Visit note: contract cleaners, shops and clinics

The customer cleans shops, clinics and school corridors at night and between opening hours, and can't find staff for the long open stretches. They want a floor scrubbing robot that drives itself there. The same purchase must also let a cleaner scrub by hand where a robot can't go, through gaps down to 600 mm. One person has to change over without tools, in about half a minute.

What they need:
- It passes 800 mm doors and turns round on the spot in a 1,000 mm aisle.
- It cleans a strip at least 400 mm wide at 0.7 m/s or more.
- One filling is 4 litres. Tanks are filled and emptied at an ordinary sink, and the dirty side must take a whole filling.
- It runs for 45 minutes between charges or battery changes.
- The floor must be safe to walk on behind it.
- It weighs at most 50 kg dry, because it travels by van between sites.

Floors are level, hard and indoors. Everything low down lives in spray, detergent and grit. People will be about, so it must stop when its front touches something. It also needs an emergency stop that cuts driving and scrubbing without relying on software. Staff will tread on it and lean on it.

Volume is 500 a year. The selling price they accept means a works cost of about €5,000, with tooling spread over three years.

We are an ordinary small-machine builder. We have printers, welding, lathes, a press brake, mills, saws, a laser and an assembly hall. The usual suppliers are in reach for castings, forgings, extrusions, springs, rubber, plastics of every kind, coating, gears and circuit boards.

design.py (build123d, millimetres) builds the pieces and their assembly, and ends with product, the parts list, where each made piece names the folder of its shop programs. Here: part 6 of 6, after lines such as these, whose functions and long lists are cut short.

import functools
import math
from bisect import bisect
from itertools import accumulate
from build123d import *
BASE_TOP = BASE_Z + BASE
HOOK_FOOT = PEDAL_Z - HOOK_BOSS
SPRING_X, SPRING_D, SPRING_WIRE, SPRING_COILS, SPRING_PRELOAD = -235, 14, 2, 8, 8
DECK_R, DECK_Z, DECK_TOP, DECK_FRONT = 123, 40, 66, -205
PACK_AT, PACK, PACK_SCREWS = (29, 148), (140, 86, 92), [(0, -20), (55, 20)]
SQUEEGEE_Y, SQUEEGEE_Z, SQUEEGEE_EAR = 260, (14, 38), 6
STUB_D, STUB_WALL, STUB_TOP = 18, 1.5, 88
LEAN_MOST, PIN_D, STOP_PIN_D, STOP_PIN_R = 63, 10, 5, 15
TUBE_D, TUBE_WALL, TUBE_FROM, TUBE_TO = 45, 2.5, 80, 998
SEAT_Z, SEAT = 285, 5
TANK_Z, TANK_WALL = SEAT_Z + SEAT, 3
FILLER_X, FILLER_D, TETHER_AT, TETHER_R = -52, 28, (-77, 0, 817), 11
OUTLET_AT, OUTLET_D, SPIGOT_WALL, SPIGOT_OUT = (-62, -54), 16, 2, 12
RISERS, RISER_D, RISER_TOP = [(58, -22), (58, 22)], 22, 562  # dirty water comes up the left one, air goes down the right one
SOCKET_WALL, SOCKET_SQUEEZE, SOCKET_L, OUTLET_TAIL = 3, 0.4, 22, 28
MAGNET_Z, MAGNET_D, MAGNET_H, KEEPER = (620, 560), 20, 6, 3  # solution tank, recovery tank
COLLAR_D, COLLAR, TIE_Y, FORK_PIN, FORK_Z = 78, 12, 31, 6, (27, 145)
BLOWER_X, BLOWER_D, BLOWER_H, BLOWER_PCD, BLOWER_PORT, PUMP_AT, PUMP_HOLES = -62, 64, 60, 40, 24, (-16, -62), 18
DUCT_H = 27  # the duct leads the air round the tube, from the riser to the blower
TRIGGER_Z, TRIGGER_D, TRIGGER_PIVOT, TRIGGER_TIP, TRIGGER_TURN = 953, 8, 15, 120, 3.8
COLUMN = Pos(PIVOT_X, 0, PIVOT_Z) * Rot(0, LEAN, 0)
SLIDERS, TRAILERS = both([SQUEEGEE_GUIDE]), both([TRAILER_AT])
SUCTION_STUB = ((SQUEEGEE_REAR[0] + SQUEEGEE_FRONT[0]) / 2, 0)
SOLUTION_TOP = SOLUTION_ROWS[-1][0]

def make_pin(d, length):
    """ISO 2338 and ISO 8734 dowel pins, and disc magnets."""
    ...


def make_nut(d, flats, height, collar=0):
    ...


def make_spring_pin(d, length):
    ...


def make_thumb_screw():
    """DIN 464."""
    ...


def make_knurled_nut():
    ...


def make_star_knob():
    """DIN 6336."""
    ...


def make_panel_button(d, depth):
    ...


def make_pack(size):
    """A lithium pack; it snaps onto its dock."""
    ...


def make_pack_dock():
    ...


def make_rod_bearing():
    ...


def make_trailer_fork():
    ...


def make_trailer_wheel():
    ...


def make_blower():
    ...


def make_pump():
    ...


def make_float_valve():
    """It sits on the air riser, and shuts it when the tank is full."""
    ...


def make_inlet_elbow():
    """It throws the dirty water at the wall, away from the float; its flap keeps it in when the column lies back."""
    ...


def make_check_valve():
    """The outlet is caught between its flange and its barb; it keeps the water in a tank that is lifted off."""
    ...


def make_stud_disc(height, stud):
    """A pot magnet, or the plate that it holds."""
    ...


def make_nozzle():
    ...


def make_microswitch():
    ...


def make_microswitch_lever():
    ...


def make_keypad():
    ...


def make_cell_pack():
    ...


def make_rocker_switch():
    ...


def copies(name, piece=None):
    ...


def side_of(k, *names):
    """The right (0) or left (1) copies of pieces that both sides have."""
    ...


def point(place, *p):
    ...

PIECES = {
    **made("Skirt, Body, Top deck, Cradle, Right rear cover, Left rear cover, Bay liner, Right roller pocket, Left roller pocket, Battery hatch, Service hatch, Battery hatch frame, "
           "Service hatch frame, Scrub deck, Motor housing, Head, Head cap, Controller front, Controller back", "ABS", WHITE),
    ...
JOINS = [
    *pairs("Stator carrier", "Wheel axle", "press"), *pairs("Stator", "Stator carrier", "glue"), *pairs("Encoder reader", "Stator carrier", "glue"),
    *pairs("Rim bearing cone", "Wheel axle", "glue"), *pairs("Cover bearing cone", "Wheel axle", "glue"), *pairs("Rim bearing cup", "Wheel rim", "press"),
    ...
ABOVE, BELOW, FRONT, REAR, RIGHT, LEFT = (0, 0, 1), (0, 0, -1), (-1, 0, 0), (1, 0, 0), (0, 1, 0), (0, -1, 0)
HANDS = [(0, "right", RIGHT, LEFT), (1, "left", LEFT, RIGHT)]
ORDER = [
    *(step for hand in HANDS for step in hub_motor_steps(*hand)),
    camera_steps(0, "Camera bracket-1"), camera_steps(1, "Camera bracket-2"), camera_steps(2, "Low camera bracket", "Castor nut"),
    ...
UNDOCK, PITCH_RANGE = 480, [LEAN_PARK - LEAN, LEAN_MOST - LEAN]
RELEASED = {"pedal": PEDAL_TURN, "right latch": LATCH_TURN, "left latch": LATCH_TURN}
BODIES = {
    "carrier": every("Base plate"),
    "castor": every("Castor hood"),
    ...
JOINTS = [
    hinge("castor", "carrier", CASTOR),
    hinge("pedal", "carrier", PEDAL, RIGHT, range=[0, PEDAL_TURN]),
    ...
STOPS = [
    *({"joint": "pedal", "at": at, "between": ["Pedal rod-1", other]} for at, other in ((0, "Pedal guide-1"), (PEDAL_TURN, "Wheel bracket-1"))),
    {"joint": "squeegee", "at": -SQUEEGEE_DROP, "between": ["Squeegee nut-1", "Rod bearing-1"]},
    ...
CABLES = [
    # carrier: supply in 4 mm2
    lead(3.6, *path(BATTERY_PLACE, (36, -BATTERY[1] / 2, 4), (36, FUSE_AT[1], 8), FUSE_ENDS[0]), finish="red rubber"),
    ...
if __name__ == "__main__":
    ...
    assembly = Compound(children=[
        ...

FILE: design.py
        *copies("Rod bearing", make_rod_bearing()),  # Rod bearing
        *copies("Squeegee nut", make_knurled_nut()),  # Squeegee nut
        *copies("Strap screw", make_thumb_screw()),  # Strap screw
        *copies("Trailer fork", make_trailer_fork()),  # Trailer fork
        *copies("Trailer wheel", make_trailer_wheel()),  # Trailer wheel
        *copies("Nozzle", make_nozzle()),  # Nozzle
        *copies("Pack dock", make_pack_dock()),  # Pack dock
        *copies("Scrubber pack", make_pack(PACK)),  # Scrubber pack
        *copies("Pitch pin", make_pin(PIN_D, 50)),  # Pitch pin
        *copies("Lean stop pin", make_pin(STOP_PIN_D, 50)),  # Lean stop pin
        *copies("Roll pin", make_pin(PIN_D, 40)),  # Roll pin
        *copies("Fork pin", make_pin(FORK_PIN, 60)),  # Fork pin
        *copies("Blower", make_blower()),  # Blower
        *copies("Pump", make_pump()),  # Pump
        *copies("Check valve", make_check_valve()),  # Check valve
        *copies("Float valve", make_float_valve()),  # Float valve
        *copies("Inlet elbow", make_inlet_elbow()),  # Inlet elbow
        *copies("Keeper", make_stud_disc(KEEPER, 12)),  # Keeper
        *copies("Tank magnet", make_stud_disc(MAGNET_H, 10)),  # Tank magnet
        *copies("Handlebar pin", make_spring_pin(4, TUBE_D)),  # Handlebar pin
        *copies("Trigger pin", make_spring_pin(3, 36)),  # Trigger pin
        *copies("Microswitch", make_microswitch()),  # Microswitch
        *copies("Microswitch lever", make_microswitch_lever()),  # Microswitch lever
        *copies("Head button", make_panel_button(12, 20)),  # Head button
        *copies("Head button nut", make_nut(12, 14, 2)),  # Head button nut
        *copies("Keypad", make_keypad()),  # Keypad
        *copies("Cell pack", make_cell_pack()),  # Cell pack
        *copies("Controller switch", make_rocker_switch()),  # Controller switch
        *copies("Controller knob", make_star_knob()),  # Controller knob
        *copies("Wheel cover screw"),  # Wheel cover screw
        *copies("Wheel bracket screw"),  # Wheel bracket screw
        *copies("Clamp screw"),  # Clamp screw
        *copies("Tail screw"),  # Tail screw
        *copies("Castor screw"),  # Castor screw
        *copies("Front upright screw"),  # Front upright screw
        *copies("Rear upright screw"),  # Rear upright screw
        *copies("Roller bracket screw"),  # Roller bracket screw
        *copies("Roller bolt"),  # Roller bolt
        *copies("Pocket screw"),  # Pocket screw
        *copies("Shelf bolt"),  # Shelf bolt
        *copies("Front pillar screw"),  # Front pillar screw
        *copies("Rear pillar screw"),  # Rear pillar screw
        *copies("Deck screw"),  # Deck screw
        *copies("Rear cover screw"),  # Rear cover screw
        *copies("Spring pilot"),  # Spring pilot
        *copies("Guide screw"),  # Guide screw
        *copies("Pad screw"),  # Pad screw
        *copies("Camera screw"),  # Camera screw
        *copies("Shelf screw"),  # Shelf screw
        *copies("Board screw"),  # Board screw
        *copies("Motor screw"),  # Motor screw
        *copies("Hub screw"),  # Hub screw
        *copies("Housing screw"),  # Housing screw
        *copies("Pack dock screw"),  # Pack dock screw
        *copies("Contact screw"),  # Contact screw
        *copies("Rod bearing screw"),  # Rod bearing screw
        *copies("Trailer screw"),  # Trailer screw
        *copies("Yoke screw"),  # Yoke screw
        *copies("Seat screw"),  # Seat screw
        *copies("Blower screw"),  # Blower screw
        *copies("Pump screw"),  # Pump screw
        *copies("Tank handle screw"),  # Tank handle screw
        *copies("Box screw"),  # Box screw
        *copies("Small board screw"),  # Small board screw
        *copies("Lid screw"),  # Lid screw
        *copies("Cap screw"),  # Cap screw
        *copies("Cell pack screw"),  # Cell pack screw
        *copies("Controller screw"),  # Controller screw
        *copies("Ballast screw"),  # Ballast screw
    ])
    product = {
        "name": "i-walk floor scrubbing robot",
        "yearly": 500,

        "pieces": PIECES,
        "bodies": BODIES,
        "joins": JOINS,
        "joints": JOINTS,
        "stops": STOPS,
        "springs": [{"copy": "Hook spring-1", "from": ["carrier", [SPRING_X, 0, BASE_TOP]], "to": ["pedal", [SPRING_X, 0, HOOK_FOOT]]},
                    *({"copy": f"Squeegee spring-{k + 1}", "from": ["scrubber", [*at, DECK_TOP]], "to": ["squeegee", [*at, SQUEEGEE_Z[1]]]} for k, at in enumerate(SLIDERS))],
        "bends": [[f"Microswitch lever-{k}", f"Trigger-{k}"] for k in (1, 2)],
        "drives": [drive for k, side, _, _ in HANDS for drive in (
            {"joint": f"{side} wheel", "by": side_of(k, "Stator", "Magnet ring"), "rated": 4, "peak": 10, "speed": 716, "brake": False},
            {"joint": f"{side} brush", "by": side_of(k, "Gear motor", "Gear motor shaft"), "rated": 3, "peak": 7, "speed": 2100, "brake": False})],
        "tools": [{"on": "Solution tank-1", "at": point(COLUMN, -45, 0, 520), "payload_kg": 4}],  # the water; the scrubber that the carrier tows is drawn
        "rolls": {"along": FRONT, "wheels": [[f"{side} {wheel}", f"{tyre}-{k + 1}"] for k, side, _, _ in HANDS for wheel, tyre in (("wheel", "Tyre"), ("castor wheel", "Castor wheel"))]},
        # Carrier, 25.2 V 30 A from its pack through the fuse box to the power board; the charger comes in there, behind a fuse and a diode of its own:
        #   switched rail 25.2 V 3 A, fused, through the main switch; behind the stop button's two contacts it feeds the drive relay's coil, the drivers' gates and
        #   brake relays, and the permit on the dock's contacts, so that the stop button cuts wheels, brushes, blower and pump without a program
        #   drive rail 25.2 V 25 A behind the precharge and the 30 A relay: both driver boards, each with 12.5 A for its hub motor; a second lead to each carries
        #   CAN and the stop line, and the motor's lead also the Hall sensors and the encoder; without the stop line a relay on each driver shorts the phases
        #   12 V 3 A from the power board: computer and LED tape; 5 V 1 A from the power board: its controller, three sonars, the bumper's loop
        #   5 V 2 A from the computer's USB ports: lidar, three depth cameras and the inertial unit; the antennas hang on the computer
        # Scrubber, 25.2 V 20 A from each pack through its own fuse and relay to its brush motor (15 A at the peak, with a shunt); behind a diode from each
        #   pack and a third relay, the blower (5 A, fused at 8) and the pump (0.2 A, fused at 1); the relays' coils hang on the triggers or, docked, on the carrier's permit
        #   5 V and 3.3 V 0.5 A through the head button: gate drivers and radio controller
        # Handle controller, 3.7 V 0.3 A from its cell through the rocker switch: radio controller and keypad
        "cables": CABLES,
        "order": ORDER,
        "show": [
            {"light": True, "move": {"roll": 600, "right brush": 1800, "left brush": -1800}, "seconds": 2.4, "steady": True},
            {"move": RELEASED, "seconds": 0.6},
            {"move": {"dock": UNDOCK}, "seconds": 1.2},
            {"move": {"column pitch": PITCH_RANGE[1], "column roll": 15, "left trigger": TRIGGER_TURN}, "seconds": 0.8},
            {"move": {"column pitch": 0, "column roll": 0, "left trigger": 0}, "seconds": 0.5},
            {"move": {"column pitch": PITCH_RANGE[0]}, "seconds": 0.5},
            {"move": {"column pitch": 0}, "seconds": 0.4},
            {"move": {"dock": 0}, "seconds": 1},
            {"move": dict.fromkeys(RELEASED, 0), "seconds": 0.4},
        ],
        # 27 kg of carrier with its ballast, its pack, and an estimated 18 kg for the dry scrubber; hoses carry the flows on from these ends
        "spec": {"grams": 46000, "size": [None, 725, None], "volts": 25.2,
                 "flows": [{"of": "water", "in": point(COLUMN, FILLER_X, 0, SOLUTION_TOP - 15), "out": point(COLUMN, *OUTLET_AT, TANK_Z - OUTLET_TAIL + 2), "bore": 2.5},
                           {"of": "air", "in": point(COLUMN, *RISERS[0], TANK_Z - SOCKET_L + 2), "out": point(COLUMN, BLOWER_X, 0, SEAT_Z - DUCT_H + 1), "bore": 12},
                           {"of": "air", "in": [*SUCTION_STUB, SQUEEGEE_Z[0] + 2], "out": [*SUCTION_STUB, STUB_TOP - 2], "bore": 12}]},
    }
